Hand-over note, visit to a toy importer

The importer supplies a discount chain and wants a battery toy robot that walks. It is a yellow and black humanoid with flashing lights and sounds, a cannon above its right fist and a pincer claw for a left hand. Volume is 100,000 a year. The chain reopens the price every spring and expects 2 to 3 % off. It may also ask for other colours, and won't pay for new tools to get them. Aim for 4.50 euros ex works, boxed, without cells.

What they need:
- It stands at least 210 mm tall and goes assembled into a box with 190 × 90 × 270 mm of room (width, depth, height).
- It weighs no more than 600 g with cells.
- It runs on three AA cells (IEC LR6, up to 14.5 × 50.5 mm, 4.5 V). A cell put in backwards does no harm. The cells' cover opens only with a tool, and its fastener stays on it.
- It walks at 25 mm/s or more on a hard floor with fresh cells, and doesn't fall over on a 10° slope, facing up or down.
- Children will hold the legs while it walks. Nothing may break or burn out.
- By hand, the head turns 40° each way, the arms lift 120° forward and the elbows bend 40°. Every pose holds, even with a 20 g trinket in the claw. The claw opens 10 mm with one thumb.
- The head takes the EN 71-1 twist of 0.34 N m and pull of 90 N. An arm at the end of its travel takes 10 N at the hand. A foot takes 10 N sideways and 25 N forward or back.

Our side: we mould plastic toys and assemble them by hand. We have no paint line, and the tool room can take on six moulds with side actions for this job, no more.

## Design

**Walking without lifting a foot**

The first choice is how it walks. I estimate the centre of mass at 120 mm up, over the ankles. On 10° it moves 120 × tan 10° = 21 mm. A robot that lifts its feet must stand on one at a time. The inner edges of the feet lie about 3 mm off the middle, so the body would have to lean sideways at every step, which takes a second motion. Driven wheels under stiff legs would be cheap, but that isn't walking. So both feet stay down. The legs swing in opposition, and rollers in the soles turn forward only: one foot holds while the other rolls ahead.

Each foot has two axles, 30.5 mm ahead of the ankle and 22.9 behind. Facing uphill, 21 mm leaves only 2 mm at the rear axle, so two skids behind it, 0.5 mm off the floor, carry the support back to 37 mm.

A crank pin of 3.2 mm throw runs in a slot 35 mm above each hip and swings the leg asin(3.2/35) = 5.2° each way. With 92 mm from hip to ankle, a turn advances 4 × 92 × 3.2/35 = 34 mm. The ratchets have 16 teeth under 13 mm tyres, so each of the two steps can lose 2.6 mm, and the pin's play in its slot costs another 1.1. That leaves 26 mm. With a stiff ankle the foot would tilt 5.2° and lift one axle by 5 mm. A parallel link 11 mm behind the leg bar keeps it level.

**Motor and gears**

If the moving foot drags instead of rolling, half of 0.6 kg at a friction of 0.4 gives 1.2 N, or 0.11 N m at each hip. Through 3.2/31.8 and 3.2/38.2 that makes 0.02 N m at the crank. A 130-size brushed motor is rated for 0.7 mN m and turns about 7,200 rpm at walking load. Four stages, 8:24, 10:30, 10:36 and 10:38, make 123:1, so the crank turns at 58 rpm. At about 0.9 a mesh, 0.64 overall, it gets 0.055 N m. A worm drive at 0.3 would give 0.026, which is too close.

With terminals and shaft the motor is 37 mm long, and the crank discs stand 36 mm apart, so it can't lie across between them. It stands upright and drives a crown gear. The gears are moulded acetal. Three are pressed on 2 mm steel pins that turn in moulded holes of an acetal case, and the last runs loose on the crankshaft. At this price there are no bushes or ball bearings. The motor pinion and cranks are nylon.

**Legs that a child will hold**

The output gear drives the crankshaft through a sprung dog clutch. I expect it to slip near 0.1 N m, somewhere from 0.06 to 0.17 as the friction of greased plastic varies. Even the low end clears the 0.02 that walking needs, and the high end is just under the motor's stall, 0.18 at the crank. Relying on the fuse alone would leave the motor stalled whenever a child holds on.

A leg forced outward meets a shelf of the torso at 5.3°, before the pin has used up its play in the slot. 25 N at the ankle is 2,300 N mm at the hip. The acetal leg bar, 13 × 3 mm there, sees 2,300/84.5 = 27 MPa. At dead centre the clutch can't help a leg that is pushed back inward, so the crank pin takes 25 × 92/35 = 66 N. On 4 mm, 2 mm from the disc, that is 21 MPa. The steel crankshaft is worse off: at a clip's groove, 2.3 mm across and just inside the case wall, it sees 66 × 7.8/1.19 = 430 MPa, about its yield.

Sideways, 10 N at the sole puts 1,250 N mm on the hip rod. A 3 mm rod would see 470 MPa, and the 5 mm rod sees 102. The bar itself is weaker this way. At 72 mm up it is 9 × 3 mm: 720/13.5 = 53 MPa, and nearly 60 where its web begins. The thigh and shin shells close round it and help, but I don't count on them.

**Poses that stay**

An arm held out needs about 0.05 N m: 45 g at 65 mm plus 20 g at 130. At the shoulder a toothed acetal hub clicks over an acetal leaf, 25 × 5 × 1.6 mm, which presses with about 11 N and holds near 0.16 N m. Elbows and neck need no clicks, so a squeezed O-ring in each gives friction. Moulded stops end the travels at 150° forward, 45° at the elbow and 45° each way at the neck.

In the claw a thumb button drives a wedge against the tail of one finger, and a spring shuts it. The spring's 1 N at 8.5 mm beats the trinket's 0.2 N at 22 mm, even if the finger's tip carries it all.

**Two colours, no paint, few side actions**

Every colour is a piece of its own, so a new colour needs only new granulate. Shells are ABS, 1.6 mm thick, 2 to 2.2 in legs and feet, with 1° draft. Most part in the middle plane and open front to back, so plain two-plate moulds do. Side actions remain in five moulds: torso back, both feet, shoulder hub and muzzle. Cranks, bars, links, shins, knee guards, elbow knuckles and hubs serve either side. The windows are smoked polycarbonate. Tyres are cut from 2.5 mm rubber sheet, which saves a rubber mould. Pins are cut from wire.

I join the shells with 2.3 mm thread-forming screws, 47 in the whole toy. Snaps would save perhaps three minutes of labour, but their undercuts want the side actions that I don't have.

**Cells, board and leads**

The cells lie across the back, under a door with one necked, captive screw. Hooks stand 0.6 mm beyond each plus contact, so the flat end of a reversed cell can't touch it. One board in the pelvis carries the slide switch, which is the only stop, with a resettable fuse, protection against reversed leads, and the sound chip. Its plugs have 4, 3 and 2 ways, so none fits the wrong socket. The chest lamp sits on the gearbox, so no lead runs to the front shell. The visor's leads pass through the hollow neck, and those to the cells run behind the gearbox, the black one woven between pegs that keep it off the crank.

**Closing it up**

Gearbox, rods and legs are built as one chassis. It is laid into the torso back after contacts, speaker and board. Detents, head and arms follow from the front, the plugs go in, and the torso front closes on four screws driven from behind. The same four screws open it for repair.

**Check against the note**

- Size: 170 × 80 × 240 mm for 190 × 90 × 270, met only with the feet level. Stopped at full stride they span 97 mm, more than the box's 90, so the packers must stop the toy with its feet together.
- Mass: estimated at 500 g with cells; to be weighed.
- Speed: just over 25 mm/s with both steps losing a full tooth, hardly above the target; to be tested with the drag that the slope asks of the rollers. Tired cells will be slower. Finer ratchet teeth must give it some margin.
- Slope: to be tested, since the centre of mass is an estimate. With both arms out and the trinket held, it moves (2 × 45 × 65 + 20 × 130)/520 = 16 mm forward, and also up. Facing downhill it then lies 40 mm ahead, past the toe axle's 30.5, and the toy tips: the toes need skids that reach further. Facing downhill it can roll away, because the rollers only lock backward. They need enough drag to outdo the slope's pull of 0.6 × 9.81 × sin 10° = 1.0 N, and that may cost some speed.
- Held legs: to be tested over the clutch's spread. Tired cells bring the motor's stall below 0.17 N m, so the clutch's spring must push with only 60% of its force. Slipping at 0.036 to 0.10 N m still clears the 0.02 for walking, and stays under the stall until the cells have lost 40% of their voltage. The motor's heat is to be worked out too, since 0.10 is nearly twice its rated 0.055.
- Travels: met, 45°, 150° and 45° for 40°, 120° and 40°. The claw opens 11 mm for 10; the thumb force, about 9 N, is to be tested.
- Holding poses: met on paper, 0.16 N m for 0.05 at the shoulder and 0.13 for 0.03 at the elbow; friction to be tested, also once leaf and rings have relaxed.
- Head: the pull shears the neck's flange with 90/(π × 11.6 × 2) = 1.2 MPa, and the twist puts about 44 N on the stops. To be tested.
- Hand: 1.3 N m puts about 210 N on the shoulder's small lug, 28 MPa; the elbow's stops take 1 N m. To be tested.
- Foot: 25 N brings the crankshaft's groove to about its yield when the crank is at dead centre; to be tested. The shaft must be made of hardened and tempered 42CrMo4, which yields at about 900 MPa but costs more to buy and to turn. 10 N sideways leaves the leg bar little margin; to be tested first. Acetal yields near 65 MPa, so the bar must grow to 4 mm, which brings 720/24 = 30 at 72 mm up.
- Cells and cover: met. The bay has 52.1 × 44.2 mm for three cells of 50.5 × 14.5, a reversed one stays 0.6 mm off its contact, and the door's screw is captive.
- Side actions: met, five moulds of six.
- Price: not costed, nor are the 2 to 3 % off each spring; both must be before release. Shared pieces, plain moulds, moulded bearings and cut tyres serve it; 47 screws and the dearer crankshaft work against it.

I haven't yet put the changes to rollers, toes, clutch, crankshaft and leg bars into the model that follows. All five hold up its release.

design.py (build123d, millimetres) builds the pieces and their assembly, and ends with product, the parts list, where each made piece names the folder of its shop programs. Its other words: bodies: what moves as one, the first standing still; joins: how the copies of a body hold; joints: a tree, each at 0 in the pose drawn; holds_by: the pair that keeps a setting, or hand, or load; stops: copies that meet at the end of a range; loops: pins that close a linkage; couples: gears, screws, belts and cables; followers: pushed along until they touch; rolls: how it runs on the floor; springs: their two ends; cables: drawn only; order: each copy with the way it comes from, and how far; show: about six seconds of the product at work; along: threaded on before the wire is fixed; bends: pressed aside as the other moves; yearly: how many are made in a year; spec: the ratings, loads, sizes and flows of such a product; drives: what moves each axis; tools: tool points with their payload. Part 1 of 4:

FILE: design.py
"""Thunderbolt: a battery toy robot that walks on one-way rollers, with sound and lights."""

from bisect import bisect
from functools import cache
from itertools import accumulate
from math import acos, asin, atan2, copysign, cos, degrees, hypot, pi, prod, radians, sin, sqrt, tan
from typing import NamedTuple

from build123d import *



def centred(*rows):
    """Rows (z, half width, front, back, fullness) of a body that is symmetric about x = 0."""
    return tuple((z, -half, half, *rest) for z, half, *rest in rows)


def box(u0, u1, v0, v1, radius=0):
    return [(u0, v0, radius), (u1, v0, radius), (u1, v1, radius), (u0, v1, radius)]


def both(points):
    """The whole of a symmetric outline from its +x half."""
    return [*points, *((-p[0], *p[1:]) for p in reversed(points) if p[0])]


def flipped(points):
    return [(-p[0], *p[1:]) for p in points]


def pair(points):
    return points, flipped(points)


FRONT, BACK = -1, 1
SIDES = (1, -1)  # the robot's left, its right

# Mouldings
WALL, LEG_WALL, FOOT_WALL, RIB, THIN = 1.6, 2, 2.2, 1.1, 1.2
DRAFT, RIB_DRAFT, BOSS_DRAFT = 1, 0.6, 0.55
SEAM, SEAM_WIDTH = 0.4, 0.7
SLIP, RUN = 0.1, 0.2  # room a side between shells, and between pieces that move
TIGHT, GLUE = 0.06, 0.1  # interference of a pressed pin, play of a cemented one
LEAD_IN = 0.4  # at 45 degrees, on the mouths of bores, seats and slots
DEEP = 36  # beyond every shell's depth
SECTIONS = 20

# Thread-forming pan-head screws, each two diameters deep in its boss; those that close the shells go in from behind
SCREW_D, SCREW_PITCH, SCREW_HEAD_D, SCREW_HEAD_H = 2.3, 1.035, 4.4, 1.9
SCREW_L, LONG_SCREW_L, HUB_SCREW_L = 8, 10, 12
PILOT_D, CLEAR_D, BOSS_D, WELL_D, WELL_BOSS_D = 1.85, 2.5, 4.6, 4.8, 7.2
SPIGOT_D, SPIGOT_H, SPIGOT_LEAD, SCREW_SEAT, DOWEL_D = 3.8, 1.3, 0.3, 2.6, 2

# Axes
ARM_X, SHOULDER_Z, ELBOW_Z = 61.5, 179.5, 150.5
LEG_X, HIP_Z, ANKLE_Z = 27, 125, 33
LINK_Y, LINK_DROP = 11, 5  # the parallel link's pivots lie behind and below hip and ankle
CRANK_Z, THROW = HIP_Z + 35, 3.2
ROD_D, HIP_ROD_D = 3, 5  # 10 N sideways on a sole bends the hip rod with 100 MPa

# Thigh and knee; x is measured outward from the leg's centre line
THIGH = ((66, -13, 13, 14, 16.5, 4.2), (72, -13.7, 13.7, 15, 17, 4.2), (86, -14, 14, 16.5, 17.5, 4.2), (96, -13.2, 13.6, 17, 17.5, 4), (103, -10.5, 12.8, 17, 17.5, 3.8),
         (110, -9.7, 13.3, 17, 17.8, 3.6), (118, -9.4, 13.6, 17, 17.8, 3.5), (125, -7.8, 13.6, 15.5, 17, 3.4), (130, -4.3, 12.7, 12, 13, 3.2), (132.5, -0.8, 10.5, 8, 8.5, 3),
         (134, 2.5, 7, 3.5, 4, 2.6))
THIGH_SCREWS = ((5.5, 113.5, 13), (5.5, 90, 8.5))
KNEE_Z, KNEE_DISC = 78, ((13, 0), (13, 8.3), (15.3, 8.3), (15.4, 5.6), (15.8, 5), (16, 0))
KNEE_SEAT_Y = -11
KNEE_SEAT = both([(20, 60), (20, 102), (9.8, 106.6), (6, 109.2), (2.5, 110)])
KNEE_GUARD = centred((66, 12.6, 10.3, 0, 4.3), (72, 13.3, 12.3, 0, 4.3), (83.5, 13.7, 15.8, 0, 4.3), (94, 13, 14, 0, 4.3), (102, 10.9, 11.5, 0, 4), (106, 9.3, 9.3, 0, 3.5),
                     (108.3, 6.3, 7.8, 0, 3), (109.5, 2.6, 6.4, 0, 2.5))
KNEE_WINDOW, KNEE_LIP, KNEE_RIBS, KNEE_RIB_H = (3.8, 11.5, 72.3, 94.3), 7.5, 5, 1.1
KNEE_SCREWS_Z = (83.5, 99)
KNEE_SLIT = box(-4.3, 4.3, 102.1, 102.9)

# Shin
CALF = centred((38, 17.3, 17, 22, 3.3), (42, 18.6, 16.5, 22.5, 3.1), (52, 21, 15.5, 23, 2.8), (60, 21.5, 15, 22.5, 2.7), (68, 19.7, 14, 20, 2.6), (72.5, 17.6, 12, 17, 2.6))
SHIN_PLATE = centred((37.7, 16.2, 22, 0, 5.2), (47, 14.6, 19.6, 0, 5.2), (57, 12.9, 19, 0, 5.2), (67, 13.5, 20.8, 0, 5.2))
SADDLE_Z = THIGH[0][0] - SLIP
SADDLE = both([(13.4, SADDLE_Z), (16.3, 69.4), (16.3, 80)])
SHIN_TICK = box(3.9, 4.6, 38.6, 41)
SHIN_SCREWS = ((-12.2, 55, 11), (12.2, 55, 11))
ANKLE_HUB = ((16.4, 0), (16.6, 10.3), (18, 10.3), (18.2, 7), (22.3, 7), (23.1, 6.2), (23.3, 0))
ANKLE_SLEEVE_X, CALF_STUDS_Z = 15.1, (68.3, 61.5, 53.2)

# Leg bar and parallel link
BAR_X, BAR_T, BAR_W, BAR_HIP_W, BAR_HUB_D, HIP_HUB_D, HIP_HUB_END = -6.7, 3, 9, 13, 7, 8.6, 6
BAR_WEB_T, BAR_WEB_X, BAR_WEB_Z, SLOT_PLAY = 2.4, 1.3, 72, 0.4
# A forced leg slips the clutch, then meets a shelf of the torso while the crank pin still has play in its slot; a driven leg stops short of the shelf
HIP_STOP, HIP_STOP_Z = degrees(asin((THROW + 0.05) / (CRANK_Z - HIP_Z))), 153
LINK_X, LINK_T, LINK_W, LINK_HUB_END = -3, 3, 5, 1.8
ANKLE_HALF, ANKLE_PIN_L, LINK_PIN_L = 10.5, 42, 28
THIGH_RIB_X = LINK_HUB_END + RUN + SLIP
ROD_BOSS_D, HIP_BOSS_D = 6, 8

HIP_ROD_L, LINK_ROD_L, PIN_CHAMFER = 70, 57, 0.3
CLUTCH_CLIP, HIP_CLIP, CLIP_GROOVE_W, CLIP_T = (2.3, 6), (3.2, 7), 0.65, 0.6  # groove and outside of the clips DIN 6799 2.3 and 3.2
CLIP_X = LEG_X + HIP_HUB_END + 0.5

# Foot; outlines are (x, y)
FOOT = both([(15.8, -39.7), (21.3, -34.2), (21.3, 31.7), (17.3, 35.7)])
FOOT_LUG, LUG_Z = box(15, 24.2, -24, -11, 2.5), 13
TOE_Z, NECK_Z, SOLE_Z, SOLE_RIM = 16.5, 36.9, (2.5, 9.3), 2.3
INSTEP = ((16, 17.8, -37, 33, 2.5), (29.4, 14.4, -22.3, 21.5, 2.5))
TOE_PLATE = ((16.2, 13.8, -38.2, -25, 0.6), (28.9, 12.2, -24.2, -15, 0.6))
INSTEP_BAR = ((28.6, 6.2, -23.4, -17.5, 0.6), (34, 5.8, -21, -18, 0.6))
INSTEP_BLOCK, INSTEP_BLOCK_Z, INSTEP_SLIT, LUG_SLIT = box(6.4, 12.6, -15.5, -8, 0.8), 35.6, box(14.5, 15.3, -36.2, -32.6), box(22.2, 22.9, -23, -12)
STRUT, STRUT_D = ((17.2, -13, 18.5), (11.9, -13, 34.6)), 2.6  # a piston on each side of the instep; rod and cylinder are of one thickness
FOOT_CLEAT = box(16, 20.6, -15.5, 8, 1)
FOOT_NECK, ANKLE_PAD = box(-13.1, 13.1, -9, 17.3, 3.6), box(12.5, 14.3, -3.2, 3.2, 0.5)
FOOT_SCREWS, SOLE_SEAT_Z = ((-15.2, -12), (15.2, 6)), 4.8

# One-way rollers, whose tyres stand out under the soles
AXLES_Y, AXLE_Z, AXLE_D, AXLE_L = (-30.5, 22.9), 6.5, 2, 31
TYRE_X, TYRE_W, TYRE_BORE, TYRE_STRETCH, DRUM_D = 10.5, 2.5, 6, 0.6, 7.8
RATCHET_TEETH, RATCHET_R, RATCHET_W, RATCHET_FACE = 16, (4.3, 5.2), 3.2, 72
CRADLE_X = (13.5, 15)
ROLLER_WINDOW = both([(10.1, -5.5), (10.1, -6.7), (13.4, -6.7), (13.4, 6.7), (10.1, 6.7), (10.1, 5.5)])
PAWL_BACK, PAWL_Z, PAWL_T, PAWL_HUB_D, PAWL_PIN_D, PAWL_PIN_L, PAWL_POST_X = 8.2, 11.7, 3, 3.4, 2.2, 7, (1.8, 3.3)
PAWL, PAWL_SWING = ((-6.7, -1.1), (0, -0.8), (0, 1.6), (-5.2, 0.9), (-6.3, 0.1)), (-15, 5)
PAWL_STOP = Vector(PAWL_BACK, PAWL_Z) + Vector(*PAWL[3]).rotate(Axis.Z, PAWL_SWING[0])  # the back of a lifted pawl meets a rib here, so that it drops in again after a tumble
HEEL_SKID, SKID_Z = box(TYRE_X + 0.2, TYRE_X + TYRE_W - 0.2, 31.5, 36.9, 0.6), 0.5  # catches the robot when it rocks back on its heel rollers

# Torso
CHEST = centred((156.5, 29.3, 28, 18.5, 2.9), (162.5, 36.2, 30.3, 21.5, 3), (168, 40.3, 30.6, 23.3, 3.3), (175, 40.7, 28.7, 24, 3.3), (182, 40.7, 24.6, 23.7, 3.2), (187, 40.6, 19.8, 22.5, 3.1),
                (190, 40.1, 16.6, 21.3, 3), (193.5, 36, 12.6, 18.7, 2.8), (197, 30.5, 8.6, 15.2, 2.6), (199.5, 25.7, 5.8, 11.7, 2.5), (201.3, 21, 3.6, 8.3, 2.4))
BELLY = centred((112, 17, 20.3, 0, 2.7), (126, 25, 26.6, 0, 2.3), (134, 29.3, 28.3, 0, 2.3), (141, 30.3, 28.2, 0, 2.3), (149, 30.2, 27.8, 0, 2.3), (157, 30.4, 28.2, 0, 2.3),
                (165, 32, 29.8, 0, 2.7), (179, 34.5, 27.4, 0, 2.9))
PELVIS = centred((100, 11, 10.5, 10.5, 2.8), (101.5, 14, 13.7, 13.5, 2.9), (105, 15.9, 17.3, 16.5, 3), (112, 16.4, 21.5, 19.5, 3), (120, 16.7, 24.7, 21, 3.3), (125, 17.9, 26.2, 21.5, 3),
                 (130, 21.3, 27.5, 22, 2.5), (133, 25.3, 28.2, 22, 2.3), (136, 31, 28.6, 22, 2.3), (144, 32.1, 28.8, 22, 2.3))
WAIST_Z = (140.4, 157.7)
ABDOMEN = both([(0, 120.7), (6.7, 122.5), (17.2, 138.2), (38, WAIST_Z[0] + 1.2), (38, WAIST_Z[1]), (18.3, WAIST_Z[1], 4), (11.7, 170.9, 15)])
CHEST_WINDOW = both([(7.2, 127.7, 1), (13.7, 139.3, 2), (8.7, 155.8, 1)])
WINDOW_RIBS_X = (4.3, 7.1)
ABDOMEN_SEAMS = ([(-14, 163), (-9.7, 159.6), (9.7, 159.6), (14, 163)], *pair([(21.8, 158.5), (19.6, 150.5), (23.2, 138)]))
WAIST_KNOBS, KNOB_D, KNOB_L, KNOB_CAP_D = [(s * x, z) for s in SIDES for x, z in ((30, 144.7), (30.6, 152.7))], 5.8, 13.5, 3
ABDOMEN_SCREWS, ABDOMEN_BOSS_Y = [(s * 19.6, 146.4) for s in SIDES], -12.6  # driven from inside the torso's front
CHEST_SEAMS = ((0, 183), (8, 183.3), (16, 184.1), (24, 185.6), (32, 187.5), (43, 190.8)), ((0, 177), (10, 177.1), (20, 177.6), (30, 178.4), (43, 179.8))
CHEST_SLOTS = (box(-4.9, 4.9, 179, 180.2, 0.55), box(-9, 9, 173.7, 174.9, 0.55))
CHEST_RIVETS, RIVET_D = ((33, 167.5), (26.3, 166.8), (28.7, 162.2)), 3.4
TORSO_SCREWS = (*((s * 22.7, 191.2, 11.3) for s in SIDES), *((s * 9.7, 105, 12) for s in SIDES))
CHEST_LED, WINDOW_Y = (0, -21.2, 133), -22.2  # the lamp is carried by the gearbox, so that no lead runs to the front shell
EXHAUST = [(20.6, 194.6), (27.2, 194.6), (27.2, 202.6, 1.5), (25.6, 204.7), (24.2, 205.4), (24, 209.4, 1), (22.2, 210.7, 1), (20.6, 210.7, 0.5)]  # the stepped pipes behind the head
EXHAUST_Y, EXHAUST_ROOT = (12, 20), [(19.6, 201.8), (21.5, 201.6), (28.2, 198.9)]  # each stands on a saddle that runs back from the shoulder's ridge

# Neck: a flanged spigot in a shelf of the torso
NECK_OPENING_R, SHELF_Z, SPIGOT_R, FLANGE_R, FLANGE_T, NECK_BORE_R, NECK_TURN = 19, (184, 185.6), 5.8, 7.8, 2, 3.4, 45
O_RING_CORD, NECK_RING_D, NECK_RING_GAP = 1.5, 12, 1.2  # greased, it holds 0.04 N m
NECK_RAMP = (2, 0.6)  # length and rise of the shelf's edge, which slides in under the ring

# Battery pack for three IEC LR6 cells, speaker and switch
PACK_HALF, PACK_Z, PACK_Y, BAY_HALF, BAY_FLOOR_Y, DOOR_T = 29.4, (138, SHELF_Z[1]), 31.5, 27.8, 16.1, 1.5
CELL_D, CELL_L, CELL_Y, CELL_PITCH = 14.3, 50.3, 23.4, 14.6
CELLS_Z = [sum(PACK_Z) / 2 + k * CELL_PITCH for k in (-1, 0, 1)]
DOOR_SCREW_Z, DOOR_TABS_X = 188.2, (10, 18)
DOOR_HOLE_D, SCREW_NECK_D, SCREW_NECK_L = 2.1, 1.7, 2.2  # the door's screw is captive: its thread is wider than the hole that its neck turns in
# A contact plate slides down between two hooks at each cell, and its tabs are bent over behind the bay's floor.
# The hooks stand out beyond its dimple: a plus pip (5.5 across at most, 1 high at least) reaches between them, the flat end of a reversed cell does not
CONTACT_T, CONTACT_W, CONTACT_TOP, DIMPLE_D, DIMPLE_H, TAB_W, TAB_L, TAB_BEND_R = 0.3, 9.4, 7.6, 2.2, 0.8, 3.4, 3, 0.3
CONTACT_X, HOOK_GAP, HOOK_TOP, HOOK_PROUD = BAY_HALF - 0.05, 6.6, 4.5, 0.6
PLUS_X, CELL_WAYS = CONTACT_X - CONTACT_T - DIMPLE_H, (1, -1, 1)  # where a cell's plus end lies, and the side that it points to
CONTACTS = ((1, CELLS_Z[0]), (-1, CELLS_Z[2]), (-1, (CELLS_Z[0] + CELLS_Z[1]) / 2), (1, (CELLS_Z[1] + CELLS_Z[2]) / 2))  # plus, minus, two links
# It presses a cell of 49.2 with 2.5 N and one of 50.5 with 3.9 N, and goes solid at 1000 MPa, before it would take a set
CELL_SPRING = dict(wire=0.4, outer=4.7, active_coils=3, free_length=7.2, fitted_length=2 * PLUS_X + DIMPLE_H - CELL_L)
SPEAKER_D, SPEAKER_Z, SPEAKER_Y, SPEAKER_BOX_Y = 28, 121, 23.4, 26
SPEAKER_BOX = both([(17, 104.2, 14.5), (17, PACK_Z[0] + 4)])
BOARD_Z, BOARD_T, BOARD_HALF, BOARD_EAR_X, BOARD_EAR_Y, BOARD_Y = 108.9, 1, 11.5, 14.3, 5.9, (-13, 13)
SLIDE_SWITCH_L = 11.6  # body length along the travel
SLIDE_SWITCH_W = 4  # body width
SLIDE_SWITCH_H = 5  # body height, along the lever
SLIDE_SWITCH_TURN = 0  # 0: lever up from the board, 90: lever level with the board
SLIDE_SWITCH_MID = 2.5  # height of the body's middle above the board
SLIDE_SWITCH_LEVER = 4  # how far the lever stands out
SLIDE_SWITCH_LEVER_X = 2.5  # lever size along the travel
SLIDE_SWITCH_LEVER_Y = 2  # lever size across
SLIDE_SWITCH_TRAVEL = 2.5  # travel from one position to the next
SLIDE_SWITCH_WAYS = 2  # positions
SLIDE_SWITCH_PINS = [[-2.5, 0], [0, 0], [2.5, 0]]  # pins' places on the board, x and y
SLIDE_SWITCH_PEGS = []  # x of the frame's solder legs, if it has them
SLIDE_SWITCH_PIN = 0.6  # pin width
NUB_W, NUB_Z, NUB_PLATE_Z = 7, 92.5, (101.9, 103.2)

# Head
HEAD_Z = SHELF_Z[1] + NECK_RING_GAP
HELMET = centred((HEAD_Z, 18.3, 18.3, 18.3, 2), (201, 18.5, 18.5, 18.5, 2), (206, 19, 19.2, 19.6, 2.1), (213, 18.4, 19.3, 20, 2.3), (222, 16.2, 18.2, 19, 2.5), (230, 13.9, 15.3, 16.3, 2.6),
                 (234.5, 11.2, 12, 13, 2.5), (237.5, 7.5, 8, 9, 2.2), (239.4, 3, 3, 3.5, 2))
FACE = centred((201.8, 17.2, 22.3, 0, 2.5), (205, 17.8, 23.2, 0, 2.7), (210, 17.7, 22.7, 0, 2.7), (214, 16.8, 20.6, 0, 2.6), (216.5, 15.5, 17.6, 0, 2.5))
BROW = centred((212, 9.7, 21, 0, 5.2), (222, 9.8, 21.6, 0, 5.2), (229, 9.7, 20.8, 0, 5.2), (232.6, 9.3, 19, 0, 5.2))
VISOR = both([(2.4, 215.9), (4.2, 214.6), (7.6, 214.6), (7.6, 222.3)])
BROW_LAMP = box(-7.6, 7.6, 224, 230.9, 2.4)
HOSE_WINDOW = [(4.4, 203), (10.5, 203.4), (16, 204.5), (16, 210.3), (10.5, 209.4), (4.4, 209)]
HOSE_R, HOSE_D, HOSE_CENTRE, HOSE_TILT = 17.6, 3.2, (0, -6.8, 208), 7
FACE_BLOCKS = ((box(-3.5, 3.5, 201.9, 208.6, 0.6), 25.3), (both([(3.9, 209.3), (3.9, 213.6), (2.2, 215.3)]), 24), (both([(6.5, 198, 1), (8, 202.2)]), 22.4))  # mouth, nose, chin
CHEEK_VENT, CHEEK_SLITS = box(12, 16.8, 211.4, 216.2, 0.8), [box(x, x + 1, 212.3, 215.3) for x in (12.9, 14.9)]
NOSE_PLATE, BROW_FRAME = box(-7.8, 7.8, 210, 213.9), box(-8.6, 8.6, 223, 231.9, 3.4)
TEMPLE_PANEL, TEMPLE_RIVETS = [(10.3, 218), (14.6, 217), (13.6, 222.6), (10.3, 222.6)], ((13.2, 226), (14.7, 223.2))
EAR_PLATE, EAR_TIP, EAR_TIP_DEPTH = [(17.2, 202.4), (25, 202.4), (25, 215), (16.4, 218.5)], [(16.6, 216), (22, 214), (22, 220.5), (15.6, 221.5)], 6
EAR_PLATE_DEPTH = 8  # each ear plate ends in a blunt step, before and behind
EAR_Z, EAR = 205.7, ((18, 0), (18, 3.5), (22.3, 3.3), (23, 2.4), (23.2, 0))
CROWN, CROWN_H = both([(4, 234.2, 6), (8.1, 236.6), (8.1, 244)]), 0.6
CROWN_RIDGE = [(9.9, 223, 0.5), (11.7, 227), (13.4, 234), (10.6, 241), (8.6, 236), (9.9, 232)]  # its lower tip is rounded
TEMPLE_SCREWS = [(s * 12.8, 217.3, 10) for s in SIDES]
HEAD_SCREWS = (*TEMPLE_SCREWS, *((s * 10.5, 193.6, 12) for s in SIDES))
INSERT_Y, INSERT_SCREW_Z, HEAD_LED_Y, HEAD_LED_Z = -6, 205.5, -4, 219.1
INSERT_PLATE = both([(4, 202.4), (15, 204.8), (15, 209.6), (10.2, 213), (10.2, 224), (7, 229.5)])
INSERT_WINDOW = both([(2.7, 221.8, 2.5), (2.7, 214.6), (8, 214.6), (8, 223.4)])

# Shoulder pod and upper arm; x is measured outward from the arm's centre line
POD = ((163, -12.5, 12.3, 11.8, 11.8, 2.8), (166.5, -19, 15, 13.7, 13.7, 2.7), (171, -20.3, 17.3, 15, 15, 2.7), (180, -20.3, 18.3, 16, 16, 2.7), (189, -20.2, 16.8, 14.5, 14.5, 2.7),
       (194, -16, 13.8, 12, 12, 2.6), (198.5, -11.8, 10, 8, 8, 2.5))
SHIELD = ((169.5, -8.5, 9.5, 17.5, 17.5, 4.5), (172.5, -11.9, 12.7, 18.6, 18.6, 4.8), (181, -13.3, 14.5, 19.5, 19.5, 4.8), (190, -12.5, 12.8, 18.6, 18.6, 4.8), (197, -11, 9.6, 16, 16, 4.8),
          (200.3, -10.6, 9.1, 13.2, 13.2, 4.8), (202, -8, 7, 9.5, 9.5, 4))
UPPER_ARM = centred((140.4, 11.3, 2.6, 2.6, 5), (142, 11.6, 5.5, 5.5, 5), (145, 11.7, 8.5, 8.5, 5), (150.5, 11.8, 10.2, 10.2, 5), (160, 11.7, 12.4, 12.4, 5), (172, 11.5, 16.6, 16.6, 5))
SHIELD_PLATE, SHIELD_RIVETS = [(-7.5, 188.7, 1), (5, 188.7, 1), (6.5, 198.3, 1), (-8.7, 198.3, 1)], ((-4.9, 195), (2.6, 195), (-1.1, 191.3))
POD_KNOBS, POD_KNOB_D, POD_KNOB_L = ((15.4, 188.7), (16.2, 179.5)), 8, 13.3
ELBOW_CAP = ((11, 0), (11, 8.6), (12.1, 8.6), (12.2, 6.6), (12.6, 6.2), (12.8, 0))
ELBOW_BOLT_Z, ELBOW_BOLT = 143.6, ((10.6, 0), (10.6, 2.6), (12.7, 2.5), (13.3, 1.6), (13.5, 0))
FORK_HALF, FORK_TOP = 5.7, ELBOW_Z + 10.3
ARM_SCREWS = ((3, 166.8, 10), (4, 189.5, 15.5))

# Shoulder hub and detent, with places along the axis measured from the robot's middle
HUB_STUB_X, HUB_LUG_X, HUB_TEETH_X, HUB_COLLAR_X, HUB_SQUARE_X, HUB_TONGUE_X, HUB_SCREW_X = 14.8, 28, (30.5, 35.5), 38.1, (41.1, 47), 58, 54
HUB_D, HUB_STUB_D, HUB_BORE_D, HUB_SQUARE, HUB_TONGUE_W, HUB_TONGUE_T = 12, 8.3, 4.9, 8.4, 8, 3
HUB_TEETH, HUB_R, HUB_FLANK, HUB_LUG_ANGLE = 24, (7.9, 8.5), 0.24, 30  # a flank takes that share of the pitch, and rises at 48 degrees
SHOULDER_RANGE = (-150, 30)
DETENT_SPAN, DETENT_L, DETENT_T, DETENT_TENON, DETENT_TIP, DETENT_PRELOAD = 25, 29, 1.6, 3.4, 0.3, 0.35
DETENT_Z = SHOULDER_Z - HUB_R[1] - 0.5
DETENT_RAMP = (4, 2)  # length and rise: as the torso closes it lifts the leaf's free end, which the hub has pressed 0.75 down (1.7 on a tooth's tip)

# Elbow knuckle
KNUCKLE_R, KNUCKLE_X, TRUNNION_D, TRUNNION_X, KNUCKLE_NECK, ELBOW_BEND = 10, (-5.6, 5.5), 8, 9.3, 6, 45
ELBOW_RING_D, ELBOW_RING_GAP = 10, 1.1  # dry, it holds 0.13 N m at the loosest fit; the loaded forearm asks 0.03
FORK_RAMP = (1.8, 0.6)  # length and rise of the fork's edges, which squeeze the ring in; free, it stands 0.43 beyond the fork's wall
FOREARM_TOP = 139.6

# Left forearm and claw
CLAW_ARM = ((89.7, -8, 13.4, 10.5, 10.5, 2.8), (93, -9, 14.4, 11.3, 11.3, 2.8), (105, -11, 15.3, 13.2, 13.2, 2.8), (118, -13, 16, 14.8, 14.8, 2.8), (130, -13.3, 15.2, 15, 15, 2.9),
            (134, -12.2, 13, 14, 14, 3), (FOREARM_TOP, -11.2, 10, 12.3, 12.3, 3.2))
CLAW_ARM_PLATES = (([(-5.3, 117.8, 6.5), (24, 116.3), (24, 119.3), (13.3, 120.5), (13.3, 122), (24, 121), (24, 124), (13.3, 125.6), (13.3, 127.3), (24, 126), (24, 130), (-5.3, 131.8, 6.5)], 2),
                   ([(0.4, 106.8), (10, 106.3), (24, 103), (24, 118), (0.4, 119)], 1.2),
                   ([(-20, 117), (-3.8, 113.3), (-2.3, 121), (-2.3, 133), (-20, 132.6)], 1),
                   ([(-20, 109), (-4.2, 110.9), (-4.4, 115), (-20, 118)], 0.5),
                   ([(-20, 133.6), (-0.6, 133.8), (-0.6, 139), (-20, 139)], 0.6),
                   ([(-20, 115.5), (-12.6, 116.5), (-12, 131), (-20, 128.3)], 3),
                   ([(-20, 90.6), (24, 90.6), (24, 92.6), (-20, 92.6)], 0.5))
CLAW_ARM_DISC, CLAW_ARM_POCKET = (1.5, 124.7, 7.4), box(-14.4, -9, 118.3, 127.3)
CLAW_ARM_RECESS = [(-10, 109.8), (-3.6, 110.3), (-1.6, 95), (-7.3, 95.3)]
CLAW_ARM_PISTON = [(-8.9, 108.8), (-4.7, 109.2), (-3.3, 98.8), (-7.3, 98.5)]
CLAW_ARM_ROD = [(-6.2, 99), (-4, 99.2), (-3.4, 94.6), (-5.6, 94.4)]
CLAW_ARM_SEAMS = ([(-12, 127), (-5.6, 127)], [(-12, 124), (-5.8, 124)], [(-12, 121.3), (-4.9, 121.3)], [(-9.5, 107.3), (-4, 107.8)])
CLAW_ARM_SCREWS = ((1, 130, 12.5), (4, 101, 10.5))
CLAW_X = 3.4
WRIST_HALF, WRIST_WALL, WRIST_FLANGE_T = 5.5, 2.2, 2.4
CLAW_BLOCK = ((72.5, -10.6, 16.6, 9.5, 9.5, 5), (75, -10.9, 16.8, 11.8, 11.8, 5), (78.5, -11.3, 17.1, 13.5, 13.5, 5), (87.5, -11.8, 17.5, 14, 14, 5), (89.6, -10.6, 16.2, 13.2, 13.2, 5))
CLAW_PLATE, CLAW_SEAM = [(-7.3, 78.6), (13.6, 78.6), (14.4, 88.6), (-8.4, 88.6)], box(-9.5, 15.5, 76, 76.7)
CLAW_RIM = [(-9.3, 77.3), (15.2, 77.3), (15.8, 87.3), (-10, 87.3)]
CLAW_SCREWS = ((-5.9, 83, 11),)
FINGER_W, FINGER_Z, FINGER_OPEN, FINGER_PIN_D, FINGER_PIN_L, FINGER_SLOT_Z = 7.4, 75.3, 30, 2, 12, 83.7
PINCER_OUTSIDE = [(-11.8, 77.3), (-16.5, 71.3), (-16, 61), (-8.5, 51.5), (0, 50)]  # (y, z)
PINCER_INSIDE = [(0, 53), (-6.5, 54.8), (-12.2, 62.4), (-12.6, 70), (-9.8, 73.6)]
TAIL_Y, TAIL_TOP, CLAW_SPRING_Z, CLAW_SPRING_SEAT = (-1.7, 1.1), 86.3, 83.8, 12  # the finger's tail and its spring
CLAW_SPRING = dict(wire=0.3, outer=4, active_coils=8, free_length=16, fitted_length=CLAW_SPRING_SEAT - TAIL_Y[1])
BUTTON_Z, BUTTON_W, BUTTON_END, BUTTON_FLANGE_X, BUTTON_TRAVEL = (79.5, 83.3), 4.4, 22, (13.6, 15.4), 2.3
# The button is guided close beside the tail and has a spring of its own (1.2 N out, 2.5 N in), so that the wedge never has to drive it back
GUIDE_X, BUTTON_SEAT_X, BUTTON_SPRING_Y, BUTTON_PEG_D = (CLAW_X + FINGER_W / 2 + 0.35, 9.5), 8.7, 4.4, 2.7
BUTTON_SPRING = dict(wire=0.3, outer=3.6, active_coils=4, free_length=7, fitted_length=BUTTON_FLANGE_X[0] - BUTTON_SEAT_X)
WEDGE_X = CLAW_X + FINGER_W / 2 - 1.1  # where the wedge meets the bevel of the tail
WEDGE_R = 0.6  # on the two edges that ride on each other
WEDGE_SLOPE = (TAIL_Y[0] / cos(radians(FINGER_OPEN)) + (BUTTON_Z[0] + 0.75 * WEDGE_R - FINGER_Z) * tan(radians(FINGER_OPEN)) - TAIL_Y[0]) / BUTTON_TRAVEL

# Right forearm, fist and cannon; x is measured inward from the arm's centre line
GUN_ARM = ((93.7, -15.6, 9.8, 12, 12, 3), (101, -17.3, 10.4, 13, 13, 3), (108, -20.3, 13, 14.7, 14.7, 3), (118, -22.3, 13.6, 16.3, 16.3, 3), (130, -22.2, 14.4, 17, 17, 3),
           (138, -20.8, 14.6, 17, 17, 3), (157.5, -18.1, 14.6, 17, 17, 3))
CUFF_CUT = [(-30, 154.5), (-16, 154.5), (-13.3, 149.6, 4), (-6.5, 145.3, 6), (5, 143), (12.2, FOREARM_TOP), (30, FOREARM_TOP), (30, 170), (-30, 170)]
GUN_ARM_RIB, GUN_ARM_RIB_PITCH, GUN_ARM_RIB_H = [(-11.7, 134.8), (-18.5, 133), (-28, 125.6), (-28, 128.8), (-19.3, 135.7), (-11.7, 137.3)], 4.7, 2.7
GUN_ARM_PLATES = (([(3.9, 137.6), (11.5, 134.8), (22, 129.5), (22, 135), (11.5, 139), (3.9, 141.7)], 2.2),
                  ([(3.9, 133.3), (11.5, 130.6), (22, 123), (22, 128.3), (11.5, 134), (3.9, 136.8)], 1.6),
                  (box(-9, 3, 127.3, 138), 0.9),
                  ([(-15.6, 94.5), (-12.6, 94.5), (-12.6, 109.5), (-16.6, 108.7)], 1.2),
                  ([(6.6, 94.5), (9.2, 94.5), (9.8, 101), (10.6, 108.7), (6.6, 109.5)], 1.2))
GUN_ARM_CREASE = [(-11.5, 111.3), (-16.8, 110.6), (-18.6, 108)]
GUN_ARM_VENTS = [[(8, z + 1), (11.3, z - 1)] for z in (115.5, 117.5, 119.5, 121.5)]
GUN_ARM_SCREWS = ((-14, 127, 11.5), (5.5, 111, 10.5))
FIST_X = 0
FIST = ((70, -5.5, 7, 6, 6, 2.8), (73, -8.8, 10.8, 9.5, 9.5, 3), (77, -10.3, 13.5, 11.3, 11.3, 3), (86, -10.8, 15.4, 12.3, 12.3, 3), (93.6, -9.8, 14, 11, 11, 3))
FIST_GUARD = [(10.7, 92), (14.5, 92), (13.6, 96.5), (12, 100.3), (10.9, 101)]
FIST_THUMB = [(7, 81.5, 1.5), (12, 79, 2), (20, 84), (20, 92.4), (9.6, 91.3, 1.5)]
FIST_SEAMS = ([(-3, 74.3), (7, 74.8), (13, 71)], [(-5, 78.3), (8, 78), (16, 75)])
FIST_SCREWS, FIST_DOWEL = ((2, 84, 9.5),), (1, 75.5)  # the dowel keeps the halves from turning about their one screw
CANNON_X, CANNON_Y, MOUNT_Y, MOUNT_Z = -3.2, -26, -17.4, (103.5, 119.5)
CANNON = centred((61.7, 5.3, 5.6, 5.6, 2.6), (65, 7.7, 7.7, 7, 3.2), (70, 9.3, 9.2, 7.6, 3.8), (85, 9.7, 9.5, 7.8, 4), (108, 9.4, 9.5, 7.8, 4), (118, 8.4, 8.8, 7.6, 3.3),
                 (123.5, 6.2, 7, 7, 2.8), (126.3, 2.8, 4, 4.5, 2.4))
CANNON_BANDS = [box(-14, 14, z, z + 2.7) for z in (74.6, 78.4, 82.2)]
CANNON_PLATE, SIGHT_STEP = box(-5.8, 5.8, 65.8, 73.4), box(-2.9, 2.9, 117.4, 118.4)
SIGHT = centred((93.6, 3.4, 9.9, 0, 5.2), (103, 3.4, 12, 0, 5.2), (118, 3.4, 10.6, 0, 5.2), (120.5, 3.6, 11, 0, 5.2), (123, 3.2, 8.8, 0, 5.2))
PANEL, PANEL_DEPTH, PANEL_PEGS = both([(8.3, 85.3), (8.3, 104), (6.3, 107.5), (5.5, 110), (3.9, 111.3), (3.9, 93.2)]), 6.9, ((-4.3, 89), (4.3, 89))
PANEL_SLITS_Z = (89, 92.7, 96.4, 100.1)
CANNON_KNOB_Z, CANNON_KNOB = 78, ((-9, 0), (-9, 3.2), (-11.8, 3), (-12.9, 1.8), (-13.2, 0))
CANNON_SCREWS = ((0, 111.5, 8), (0, 71, 7.3))
MUZZLE = ((2.1, 57), (3.4, 57), (3.45, 55.5), (4.8, 55.6), (6.3, 58.3), (6.9, 61.3), (3.4, 61.6), (3.4, 63.5), (4.7, 63.6), (4.7, 64.6), (2.1, 64.7))
NOSE_D, NOSE_Z = 6.6, 52.5

# Gearbox; outlines are (y, z). Spur teeth are 20 degree involutes, the crown's are straight-sided
MOTOR_X, MOTOR_Y, MOTOR_Z = -3, -10.8, 153.5
MOTOR_D, MOTOR_FLATS, MOTOR_L, MOTOR_CAP, MOTOR_TABS, MOTOR_SHAFT_D, MOTOR_SHAFT_L, MOTOR_BOSS_D, MOTOR_BOSS_H = 20.1, 15.1, 25, 5, 3, 2, 9, 6.1, 1.6  # 130 can
MOTOR_TAB_X, MOTOR_TAB_Z = 6.6, MOTOR_Z + MOTOR_L + MOTOR_TABS - 0.5
CASE_HALF, CASE_WALL = 14.5, 1.4
CASE = [(-20, 180, 1.5), (-20, 137, 3), (-14, 132.3), (-13.3, 122, 3), (5, 116.4, 3), (14.4, 116.4, 3), (14.4, 180, 6)]
CASE_SCREWS = ((6.6, 173.3, 14), (7.6, 131, 14), (-9.3, 126.3, 14))
MODULE, LAST_MODULE, SHIFT, BACKLASH = 0.5, 0.6, 0.35, 0.06
MOTOR_TEETH, CROWN_TEETH, PINION_TEETH, SECOND_TEETH, THIRD_TEETH, OUTPUT_TEETH = 8, 24, 10, 30, 36, 38
CROWN_FACE, CROWN_X, SECOND_X, THIRD_X, OUTPUT_X = (5.9, 7), (-1.3, -0.25, 1.05, 4.3), (1.4, 3.9, 9.8), (7.4, 9.6, 12.8), (7.7, 10, 12.8)
GEAR_PIN_D, GEAR_PIN_X, MOTOR_PINION_L, MOTOR_PINION_Z, OUTPUT_RECESS = 2, (-13.2, 14.8), 4.5, 146.3, 1.2
THRUST_D, THRUST_X = 4, CROWN_X[3] + 0.05  # the crown runs against this boss of the case, wherever it sits on its pin: 0.85 deep in mesh, a contact ratio of 1.2
SHAFT_AF, SHAFT_L, CRANK_HUB_D, CRANK_DISC_D, CRANK_PIN_D, CRANK_X = 3, 37, 6.4, 12, 4, (12.8, 14.7, 18, 20, 24)
# Slip clutch: 20 to 23 N on greased flanks let go at 0.1 N m. The flanks bear at the dog's rim, and are flat enough to drive it along the hexagon under that torque.
# Two clips on the crankshaft take the spring's push, so that the cranks bear none of it
DOG_D, DOG_X, DOG_TOOTH_W, DOG_TOOTH_H, DOG_FLANK = 7.8, (5.3, OUTPUT_X[0]), 2.6, 0.6, 28
CLUTCH_CLIP_X, SHAFT_CHAMFER = CRANK_X[0] - 0.35, 0.2
CLUTCH_SPRING = dict(wire=0.8, outer=5.6, active_coils=11, free_length=23.4, fitted_length=DOG_X[0] + CLUTCH_CLIP_X - CLIP_T / 2)
CRANK_AT, CROWN_AT, THIRD_LEAN = Vector(0, CRANK_Z), Vector(MOTOR_Y, 142), 6
THIRD_AT = CRANK_AT + Vector(sin(radians(THIRD_LEAN)), -cos(radians(THIRD_LEAN))) * (LAST_MODULE * (PINION_TEETH + OUTPUT_TEETH) / 2)
_a, _b, _span = MODULE * (PINION_TEETH + SECOND_TEETH) / 2, MODULE * (PINION_TEETH + THIRD_TEETH) / 2, THIRD_AT - CROWN_AT
SECOND_AT = CROWN_AT + _span.normalized().rotate(Axis.Z, -degrees(acos((_a ** 2 + _span.length ** 2 - _b ** 2) / (2 * _a * _span.length)))) * _a
RODS = (((0, HIP_Z), HIP_ROD_D, HIP_BOSS_D, LEG_X + BAR_X - 0.2), ((LINK_Y, HIP_Z - LINK_DROP), ROD_D, ROD_BOSS_D, LEG_X + LINK_X - 0.2))  # place, diameter, its boss, end of that

# Sound board, its sockets and the leads
LED_D, LED_FLANGE_D, LED_FLANGE, SWITCH_HOLE_D, WIRE_D, WIRE_BEND_R = 3, 3.8, 1, 0.9, 0.9, 3
LED_CRADLE, LED_CRADLE_X = box(CHEST_LED[1] - 1.4, CASE[0][0] + 1, CHEST_LED[2] - 3.3, CHEST_LED[2] + 5.5), (-6, 3.5)
LEAD_X, LEAD_Y, PEG_D, PEG_Y = 17.5, 11.8, 1.6, 9.5
LEAD_PEGS = [(side * 0.9 - LEAD_X, z) for side, z in ((1, 148), (-1, 157), (1, 166))]  # the minus lead is woven between them, clear of the crank
# Molex PicoBlade 53048 sockets for 51021 plugs stand along the board's front edge, open to the hand until the torso is closed; no two have the same number of ways
WAY_PITCH, SOCKET_Y, SOCKET_BODY_Y, SOCKET_H, SOCKET_WALL, SOCKET_DEPTH, SOCKET_HOLE_D, PLUG_GRIP = 1.25, -8.4, (-4.45, 1.05), 3.4, 0.5, 3, 0.5, 1.15
SOCKETS = {"Supply": (-5.9, ("cell-", "speaker-", "speaker+", "cell+")), "Drive": (1.5, ("motor-", "chest+", "motor+")), "Head": (7.6, ("head-", "head+"))}
WAYS_X = {name: x + (k - (len(names) - 1) / 2) * WAY_PITCH for x, names in SOCKETS.values() for k, name in enumerate(names)}


# Shapes that the mouldings are built from. Shells part at y = 0 and draw along y; outlines are (x, z) or (x, z, corner radius).

def blend(rows, z):
    """The row at height z, on curves that pass through all rows and never overshoot them."""
    z = min(max(z, rows[0][0]), rows[-1][0])
    rates = [[(v - u) / (b[0] - a[0]) for u, v in zip(a, b)] for a, b in zip(rows, rows[1:])]
    slopes = [rates[0], *([2 * p * q / (p + q) if p * q > 0 else 0 for p, q in zip(a, b)] for a, b in zip(rates, rates[1:])), rates[-1]]
    k = max(i for i in range(len(rows) - 1) if rows[i][0] <= z)
    h = rows[k + 1][0] - rows[k][0]
    t = (z - rows[k][0]) / h
    return [(1 + 2 * t) * (1 - t) ** 2 * a + t * (1 - t) ** 2 * h * p + t * t * (3 - 2 * t) * b + t * t * (t - 1) * h * q
            for a, b, p, q in zip(rows[k], rows[k + 1], slopes[k], slopes[k + 1])]


@cache
def hull(rows, side, grow=0, base=0, open_below=False, flush=False):
    """The front or back half of a lofted body, drafted from the plane y = base and offset by grow.
    A row is (z, x0, x1, depth in front, depth behind, fullness: 2 is an ellipse, 5 nearly square). A room (grow < 0) runs on past the plane unless flush."""
    rows = [(z, x0, x1, front if side == FRONT else back, n) for z, x0, x1, front, back, n in rows]
    low, high, past = rows[0][0] - (2 if open_below else grow), rows[-1][0] + grow, 0.3 if grow < 0 and not flush else 0
    reach = [(grow * sin(radians(a)), grow * cos(radians(a))) for a in range(-90, 91, 15)]
    outward, inward = (max, min) if grow > 0 else (min, max)
    fine = []
    for z in (low + (high - low) * k / 120 for k in range(121)):
        near = [(blend(rows, z + dz), out) for dz, out in reach]
        fine.append((z, inward(r[1] - out for r, out in near), outward(r[2] + out for r, out in near), outward(r[3] + out for r, out in near), blend(rows, z)[4]))
    steps = [hypot(b[0] - a[0], max(abs(v - u) for u, v in zip(a[1:4], b[1:4]))) for a, b in zip(fine, fine[1:])]
    run = [0, *accumulate(steps)]
    sections = []
    for i in range(SECTIONS):
        s = run[-1] * i / (SECTIONS - 1)
        k = min(bisect(run, s) - 1, len(steps) - 1)
        z, x0, x1, depth, n = (u + (v - u) * (s - run[k]) / steps[k] for u, v in zip(fine[k], fine[k + 1]))
        full, depth = (8 * 2 ** (-1 / n) - 4) / 3, depth + past
        lean = tan(radians(DRAFT)) * depth * full * min(steps[k] / (fine[1][0] - fine[0][0]), 3)
        tilt = tan(radians(DRAFT)) * (1 - 2 * i / (SECTIONS - 1)) ** 5
        mid, half = (x0 + x1) / 2, (x1 - x0) / 2
        poles = [(half, 0), (half - lean, full * depth), (full * (half - lean), depth)]
        poles += [(-x, d) for x, d in reversed(poles)]
        sections.append(Edge.make_bspline([(mid + x, base + side * (d - past), z + tilt * d) for x, d in poles], [0, 0, 0, 0, 0.5, 0.5, 1, 1, 1, 1], 3))
    skin = Shell.make_loft([Wire([s]) for s in sections]).face()
    rims = skin.edges().sort_by(lambda e: side * (e @ 0.5).Y)
    ends = [Edge.make_line(e @ 0, e @ 1) for e in rims[2:]]
    return Solid(Shell([skin, Face(Wire([*rims[:2], *ends])), *(Face(Wire([e, line])) for e, line in zip(rims[2:], ends))])).fix()


def outline(points, grow=0):
    """A closed wire in the XY plane through corners (u, v) or (u, v, radius), offset outward by grow."""
    corners = [Vector(*p[:2]) for p in points]
    turn = copysign(1, sum(a.cross(b).Z for a, b in zip(corners, corners[1:] + corners[:1])))
    bends = []
    for k, (point, corner) in enumerate(zip(points, corners)):
        come, go = (corner - corners[k - 1]).normalized(), (corners[(k + 1) % len(corners)] - corner).normalized()
        bend = atan2(come.cross(go).Z, come.dot(go))
        out = Vector(come.Y + go.Y, -come.X - go.X).normalized() * turn
        corner = corner + out * (grow / cos(bend / 2))
        radius = max(point[2] + grow * copysign(1, bend * turn), 0.05) if len(point) > 2 and point[2] else 0
        cut = radius * tan(abs(bend) / 2)
        bends.append((corner - come * cut, corner - out * (radius * (1 / cos(bend / 2) - 1) * copysign(1, bend * turn)), corner + go * cut, radius))
    edges = []
    for (start, mid, end, radius), following in zip(bends, bends[1:] + bends[:1]):
        edges += [Edge.make_three_point_arc(start, mid, end)] if radius else []
        edges.append(Edge.make_line(end, following[0]))
    return Wire(edges)


def level(axis, at):
    return {"x": Plane.YZ.offset(at), "y": Plane.XZ.offset(-at), "z": Plane.XY.offset(at)}[axis]


def prism(points, start, end, grow=0, draft=RIB_DRAFT, axis="y"):
    """An outline drawn along the axis from start to end; it tapers by draft, or flares if that is negative."""
    taper = abs(end - start) * tan(radians(draft))
    return Solid.make_loft([level(axis, start) * outline(points, grow), level(axis, end) * outline(points, grow - taper)], ruled=True)


def post(u, v, d, start, end, draft=RIB_DRAFT, axis="y"):
    """A round boss or core pin, d across at start."""
    foot, length = level(axis, start), abs(end - start)
    way = (level(axis, end).origin - foot.origin).normalized()
    foot = Plane(foot.from_local_coords((u, v)), x_dir=foot.x_dir * 0.6 + foot.y_dir * 0.8, z_dir=way)
    return Solid.make_cone(d / 2, d / 2 - length * tan(radians(draft)), length, foot) if draft else Solid.make_cylinder(d / 2, length, foot)


def pilot(u, v, start, end, axis="y"):
    return post(u, v, PILOT_D, start, end, BOSS_DRAFT, axis)


def funnel(u, v, d, mouth, way, axis="y", lead=LEAD_IN):
    """The lead-in of a bore, d across, that runs from its mouth toward way."""
    return post(u, v, d + 2 * (lead + SLIP), mouth - way * SLIP, mouth + way * (lead + SLIP), 45, axis)


def flare(points, side):
    """The lead-in of a seat or slot that opens at the parting."""
    return prism(points, -side * SLIP, side * (LEAD_IN + SLIP), LEAD_IN + SLIP, 45)


def half_seat(z, d, start, end, side):
    """The seat of a journal that lies across the parting, and its lead-in."""
    return [post(0, z, d, start, end, 0, "x"), flare(box(min(start, end) + LEAD_IN, max(start, end) - LEAD_IN, z - d / 2, z + d / 2), side)]


def rib(points, side, start=-1):
    """A rib that stands on a shell's inside and ends at the depth start."""
    return prism(points, side * start, side * DEEP, draft=-RIB_DRAFT)


def tie(x, z, wall, d, side):
    """Fills the slit between a boss and the side wall toward x = wall."""
    return rib(box(*sorted((x, wall)), z - 0.4 * d, z + 0.4 * d), side)


def half_round(profile, z, side):
    """The half on one side of a hub about a cross axis at height z; profile: (x, radius)."""
    with BuildPart() as hub:
        with BuildSketch(Plane.XZ):
            Polygon(*((x, z + r) for x, r in profile), align=None)
        revolve(axis=Axis((0, 0, z), (-side, 0, 0)), revolution_arc=180)
    return hub.solid()


def half_upright(profile, side):
    """The half on one side of a body turned about the z axis; profile: (radius, z)."""
    with BuildPart() as body:
        with BuildSketch(Plane.XZ):
            Polygon(*profile, align=None)
        revolve(axis=Axis((0, 0, 0), (0, 0, side)), revolution_arc=180)
    return body.solid()


def turned(profile):
    with BuildPart() as body:
        with BuildSketch(Plane.XZ):
            Polygon(*profile, align=None)
        revolve(axis=Axis.Z)
    return body.part


def plate(rows, side, points, height, base=0):
    """A raised plate that follows a lofted surface."""
    return hull(rows, side, height, base) & prism(points, base - side, base + side * DEEP)


def groove(rows, side, points, depth=SEAM, base=0):
    """The cutter for a seam or recess of even depth in a lofted surface."""
    return prism(points, base - side * 0.2, base + side * DEEP, draft=-RIB_DRAFT * (depth > SEAM)) - hull(rows, side, -depth, base)


def seam(line, width=SEAM_WIDTH):
    """The outline of a narrow strip along a line."""
    path = [Vector(*p) for p in line]
    ways = [(b - a).normalized() for a, b in zip(path, path[1:])]
    across = [Vector(-(a + b).Y, (a + b).X).normalized() * (width / 2) for a, b in zip(ways[:1] + ways, ways + ways[-1:])]
    return [tuple(p + n)[:2] for p, n in zip(path, across)] + [tuple(p - n)[:2] for p, n in zip(path, across)][::-1]


def depth_at(rows, side, x, z):
    """How far the lofted surface stands from its parting plane."""
    _, x0, x1, front, back, n = blend(rows, z)
    return (front if side == FRONT else back) * (1 - abs((2 * x - x0 - x1) / (x1 - x0)) ** n) ** (1 / n)


def stud(x, z, d, side, foot, top):
    """A round head with a domed end, between two depths."""
    with BuildPart() as head:
        add(post(x, z, d, side * foot, side * top, DRAFT))
        fillet(head.edges().sort_by(Axis.Y)[-(side > 0)], min(0.4 * d, 0.8 * (top - foot), 1.8))
    return head.solid()


class Form(NamedTuple):
    """A half shell: the outside that the cavity forms, the inside that the core takes out of it, and what stands past the parting."""
    outside: Part
    inside: Part
    proud: tuple = ()


def spigot(x, z, base):
    """Its pointed end finds the socket, and the cone at its root seats in the socket's mouth."""
    with BuildPart() as pin:
        add([post(x, z, SPIGOT_D, base, base + SPIGOT_H, 0), post(x, z, BOSS_D, base, base + 2 * SPIGOT_LEAD, 45)])
        chamfer(pin.edges().sort_by(Axis.Y)[-1], SPIGOT_LEAD)
        add(pilot(x, z, base + 2, base - 1), mode=Mode.SUBTRACT)
    return pin.solid()


def screwed(outside, inside, side, screws, base=0):
    """Adds screw bosses: in front with a pilot hole and a spigot, behind with a socket and a well for the head. screws: (x, z, depth of the pilot)."""
    with BuildPart() as room:
        add(inside)
        add([post(x, z, BOSS_D if side == FRONT else WELL_BOSS_D, base - side, base + side * DEEP, -BOSS_DRAFT) for x, z, _ in screws], mode=Mode.SUBTRACT)
        if side == FRONT:
            add([pilot(x, z, base + 2, base - deep) for x, z, deep in screws])
        else:
            add([post(x, z, SPIGOT_D + 2 * SLIP, base - 2, base + SPIGOT_H + SLIP, 0) for x, z, _ in screws])
            add([funnel(x, z, SPIGOT_D + 2 * SLIP, base, side, lead=SPIGOT_LEAD) for x, z, _ in screws])
            add([post(x, z, CLEAR_D, base, base + SCREW_SEAT + 0.5, 0) for x, z, _ in screws])
    if side == FRONT:
        return Form(outside, room.part, tuple(spigot(x, z, base) for x, z, _ in screws))
    with BuildPart() as skin:
        add(outside)
        add([post(x, z, WELL_D, base + SCREW_SEAT, base + DEEP, -BOSS_DRAFT) for x, z, _ in screws], mode=Mode.SUBTRACT)
    return Form(skin.part, room.part)


def moulding(form):
    with BuildPart() as piece:
        add(form.outside)
        add(form.inside, mode=Mode.SUBTRACT)
        if form.proud:
            add(form.proud)
    return piece.part


def other_hand(part):
    with BuildPart() as piece:
        add(part)
        mirror(about=Plane.YZ, mode=Mode.REPLACE)
    return piece.part

# Torso

def detent_pocket(s, side):
    """The block that carries one end of a detent, with a ramp before it, and what is cut from the two."""
    x, floor, mouth, (run, rise) = s * sum(HUB_TEETH_X) / 2, DETENT_Z - DETENT_T - 0.02, DETENT_SPAN / 2 + SLIP, DETENT_RAMP
    half, start = DETENT_TENON / 2 + SLIP, side * (mouth - run)
    solid = [rib(box(x - half - RIB, x + half + RIB, floor - RIB, DETENT_Z + 0.25 + RIB), side, mouth), rib(box(x - THIN, x + THIN, floor - rise - 0.6, floor - SLIP), side, mouth - run)]
    return solid, [prism(box(x - half, x + half, floor, DETENT_Z + 0.25), side * (mouth - 1), side * (DETENT_L / 2 + RUN), draft=0),
                   prism([(start, floor - rise), (side * mouth, floor), (start, floor)], x - half, x + half, draft=0, axis="x")]


def torso_features(side):
    """What both halves have inside: the solid ribs and pads, and the seats that are then cut into them."""
    (low, high), bore, turn = SHELF_Z, SPIGOT_R + 0.15, radians(HIP_STOP)
    board_slots = pair(box(BOARD_HALF, BOARD_EAR_X + RUN, BOARD_Z - 0.12, BOARD_Z + BOARD_T + 0.12))
    hip_stop = BAR_W / 2 / cos(turn) + (HIP_STOP_Z - HIP_Z) * tan(turn)
    solid = [rib(box(-22, 22, *SHELF_Z), side, -0.5)]
    solid += [rib(points, side) for points in pair(box(CASE_HALF + 0.4, CASE_HALF + 0.4 + WALL, 169, low + 0.5))]  # guide the gearbox, bear the hubs' stubs and prop the shelf
    solid += [rib(points, side) for points in pair(box(BOARD_HALF + 0.6, 19, BOARD_Z - 1.2, BOARD_Z + BOARD_T + 1.2))]
    solid += [rib(points, side, hip_stop) for points in pair(box(LEG_X + BAR_X - 0.5, PACK_HALF, HIP_STOP_Z - WALL, HIP_STOP_Z))]
    seats = [half_upright(((0, low - SLIP), (bore + LEAD_IN, low - SLIP), (bore, low + LEAD_IN - SLIP), (bore, high - LEAD_IN), (bore + LEAD_IN + SLIP, high + SLIP), (0, high + SLIP)), side)]
    seats += [prism([(-side * RUN, high - NECK_RAMP[1]), (side * NECK_RAMP[0], high + SLIP), (-side * RUN, high + SLIP)], -FLANGE_R - 1, FLANGE_R + 1, draft=0, axis="x")]
    seats += [flare(box(-CASE_HALF - 0.4, CASE_HALF + 0.4, 168, low - 2.5), side), *half_seat(HIP_Z, HIP_BOSS_D + 0.15, -22, 22, side)]
    for s in SIDES:
        block, pocket = detent_pocket(s, side)
        solid += block
        seats += [*pocket, *half_seat(SHOULDER_Z, HUB_D + 0.15, s * 37, s * 43, side)]
        seats += half_seat(SHOULDER_Z, HUB_STUB_D - SLIP, s * CASE_HALF, s * (CASE_HALF + 3), side)  # the stub tapers by 0.3 to here
    seats += [cut for points in board_slots for cut in (prism(points, -side, side * (BOARD_EAR_Y + SLIP)), flare(points, side))]
    seats += [prism(points, -side, side * (BAR_HIP_W / 2 + 1)) for points in pair(box(LEG_X + BAR_X - 0.4, LEG_X + BAR_X + BAR_T + 0.5, HIP_Z, HIP_Z + 11))]  # the leg bars' arms
    seats += [prism(box(-NUB_W / 2 - 0.25, NUB_W / 2 + 0.25, PELVIS[0][0] - 1, NUB_PLATE_Z[1]), -side, side * (NUB_W + SLIDE_SWITCH_TRAVEL + 1) / 2)]
    return solid, seats


def neck_opening():
    return post(0, 0, 2 * NECK_OPENING_R, SHELF_Z[1] + 0.5, HELMET[-1][0], 0, "z")


def abdomen_outline(grow, start=1):
    return prism(ABDOMEN, start, -DEEP, grow, -RIB_DRAFT)


@cache
def torso_front():
    floor = -WALL - RUN  # of the recess that the abdomen covers
    solid, seats = torso_features(FRONT)
    with BuildPart() as outside:
        add([hull(CHEST, FRONT), hull(PELVIS, FRONT)])
        add(abdomen_outline(SLIP), mode=Mode.SUBTRACT)
        add(hull(BELLY, FRONT, floor, flush=True) & abdomen_outline(2))
        add([groove(CHEST, FRONT, seam([*flipped(line[:0:-1]), *line])) for line in CHEST_SEAMS], mode=Mode.SUBTRACT)
        add(groove(PELVIS, FRONT, seam([(0, PELVIS[0][0] + 0.6), (0, ABDOMEN[0][1] - 0.8)])), mode=Mode.SUBTRACT)
        for x, z in CHEST_RIVETS:
            depth = depth_at(CHEST, FRONT, x, z)
            add([stud(s * x, z, RIVET_D, FRONT, depth - 5, depth + 1.5) for s in SIDES])
        add([post(x, z, WELL_D, ABDOMEN_BOSS_Y, -DEEP, -BOSS_DRAFT) for x, z in ABDOMEN_SCREWS], mode=Mode.SUBTRACT)
    with BuildPart() as inside:
        add([hull(CHEST, FRONT, -WALL), hull(PELVIS, FRONT, -WALL)])
        add(abdomen_outline(SLIP + WALL), mode=Mode.SUBTRACT)
        add(hull(BELLY, FRONT, floor - WALL) & abdomen_outline(2.8))
        add(solid, mode=Mode.SUBTRACT)
        add([rib(points, FRONT, SLIP - CASE[0][0]) for points in pair(box(10.5, 10.5 + RIB, 171, 178))], mode=Mode.SUBTRACT)  # press on the gearbox
        add([*seats, neck_opening()])
        add([prism(points, -20, -DEEP, draft=0) for points in CHEST_SLOTS])
        add(prism(CHEST_WINDOW, -15, -DEEP, -0.8, 0))
        add([post(x, z, WELL_BOSS_D, ABDOMEN_BOSS_Y + WALL, -DEEP, -BOSS_DRAFT) for x, z in ABDOMEN_SCREWS], mode=Mode.SUBTRACT)  # cups for the abdomen's bosses
        add([post(x, z, CLEAR_D, ABDOMEN_BOSS_Y + 2, ABDOMEN_BOSS_Y - 1, 0) for x, z in ABDOMEN_SCREWS])
    return screwed(outside.part, inside.part, FRONT, TORSO_SCREWS)


def make_torso_front():
    return moulding(torso_front())


def door_slots(low):
    return [prism(box(*sorted(s * x for x in DOOR_TABS_X), PACK_Y - THIN - RUN, PACK_Y + 0.05), PACK_Z[0] + WALL + 0.5, low, SLIP, -RIB_DRAFT, "z") for s in SIDES]


def contact_hooks(s, z):
    """The two hooks that hold a contact plate to the bay's wall, at one end of a cell."""
    face, slot, edge = PLUS_X - HOOK_PROUD, PLUS_X - HOOK_PROUD + THIN, CONTACT_W / 2 + SLIP
    hook = [(BAY_HALF + 0.5, edge + RIB), (face, edge + RIB), (face, HOOK_GAP / 2), (slot, HOOK_GAP / 2), (slot, edge), (BAY_HALF + 0.5, edge)]
    return [prism([(s * x, z + t * v) for x, v in hook], BAY_FLOOR_Y, CELL_Y + HOOK_TOP) for t in SIDES]


def exhaust_blocks():
    """The room before each exhaust: its saddle below, and above that the raised parting of the mould."""
    (inner, low), (outer, _) = EXHAUST[:2]
    return [prism(points, 0, EXHAUST_Y[0], 0.4, DRAFT) for points in pair(box(inner, outer, low, EXHAUST[-1][1]))]
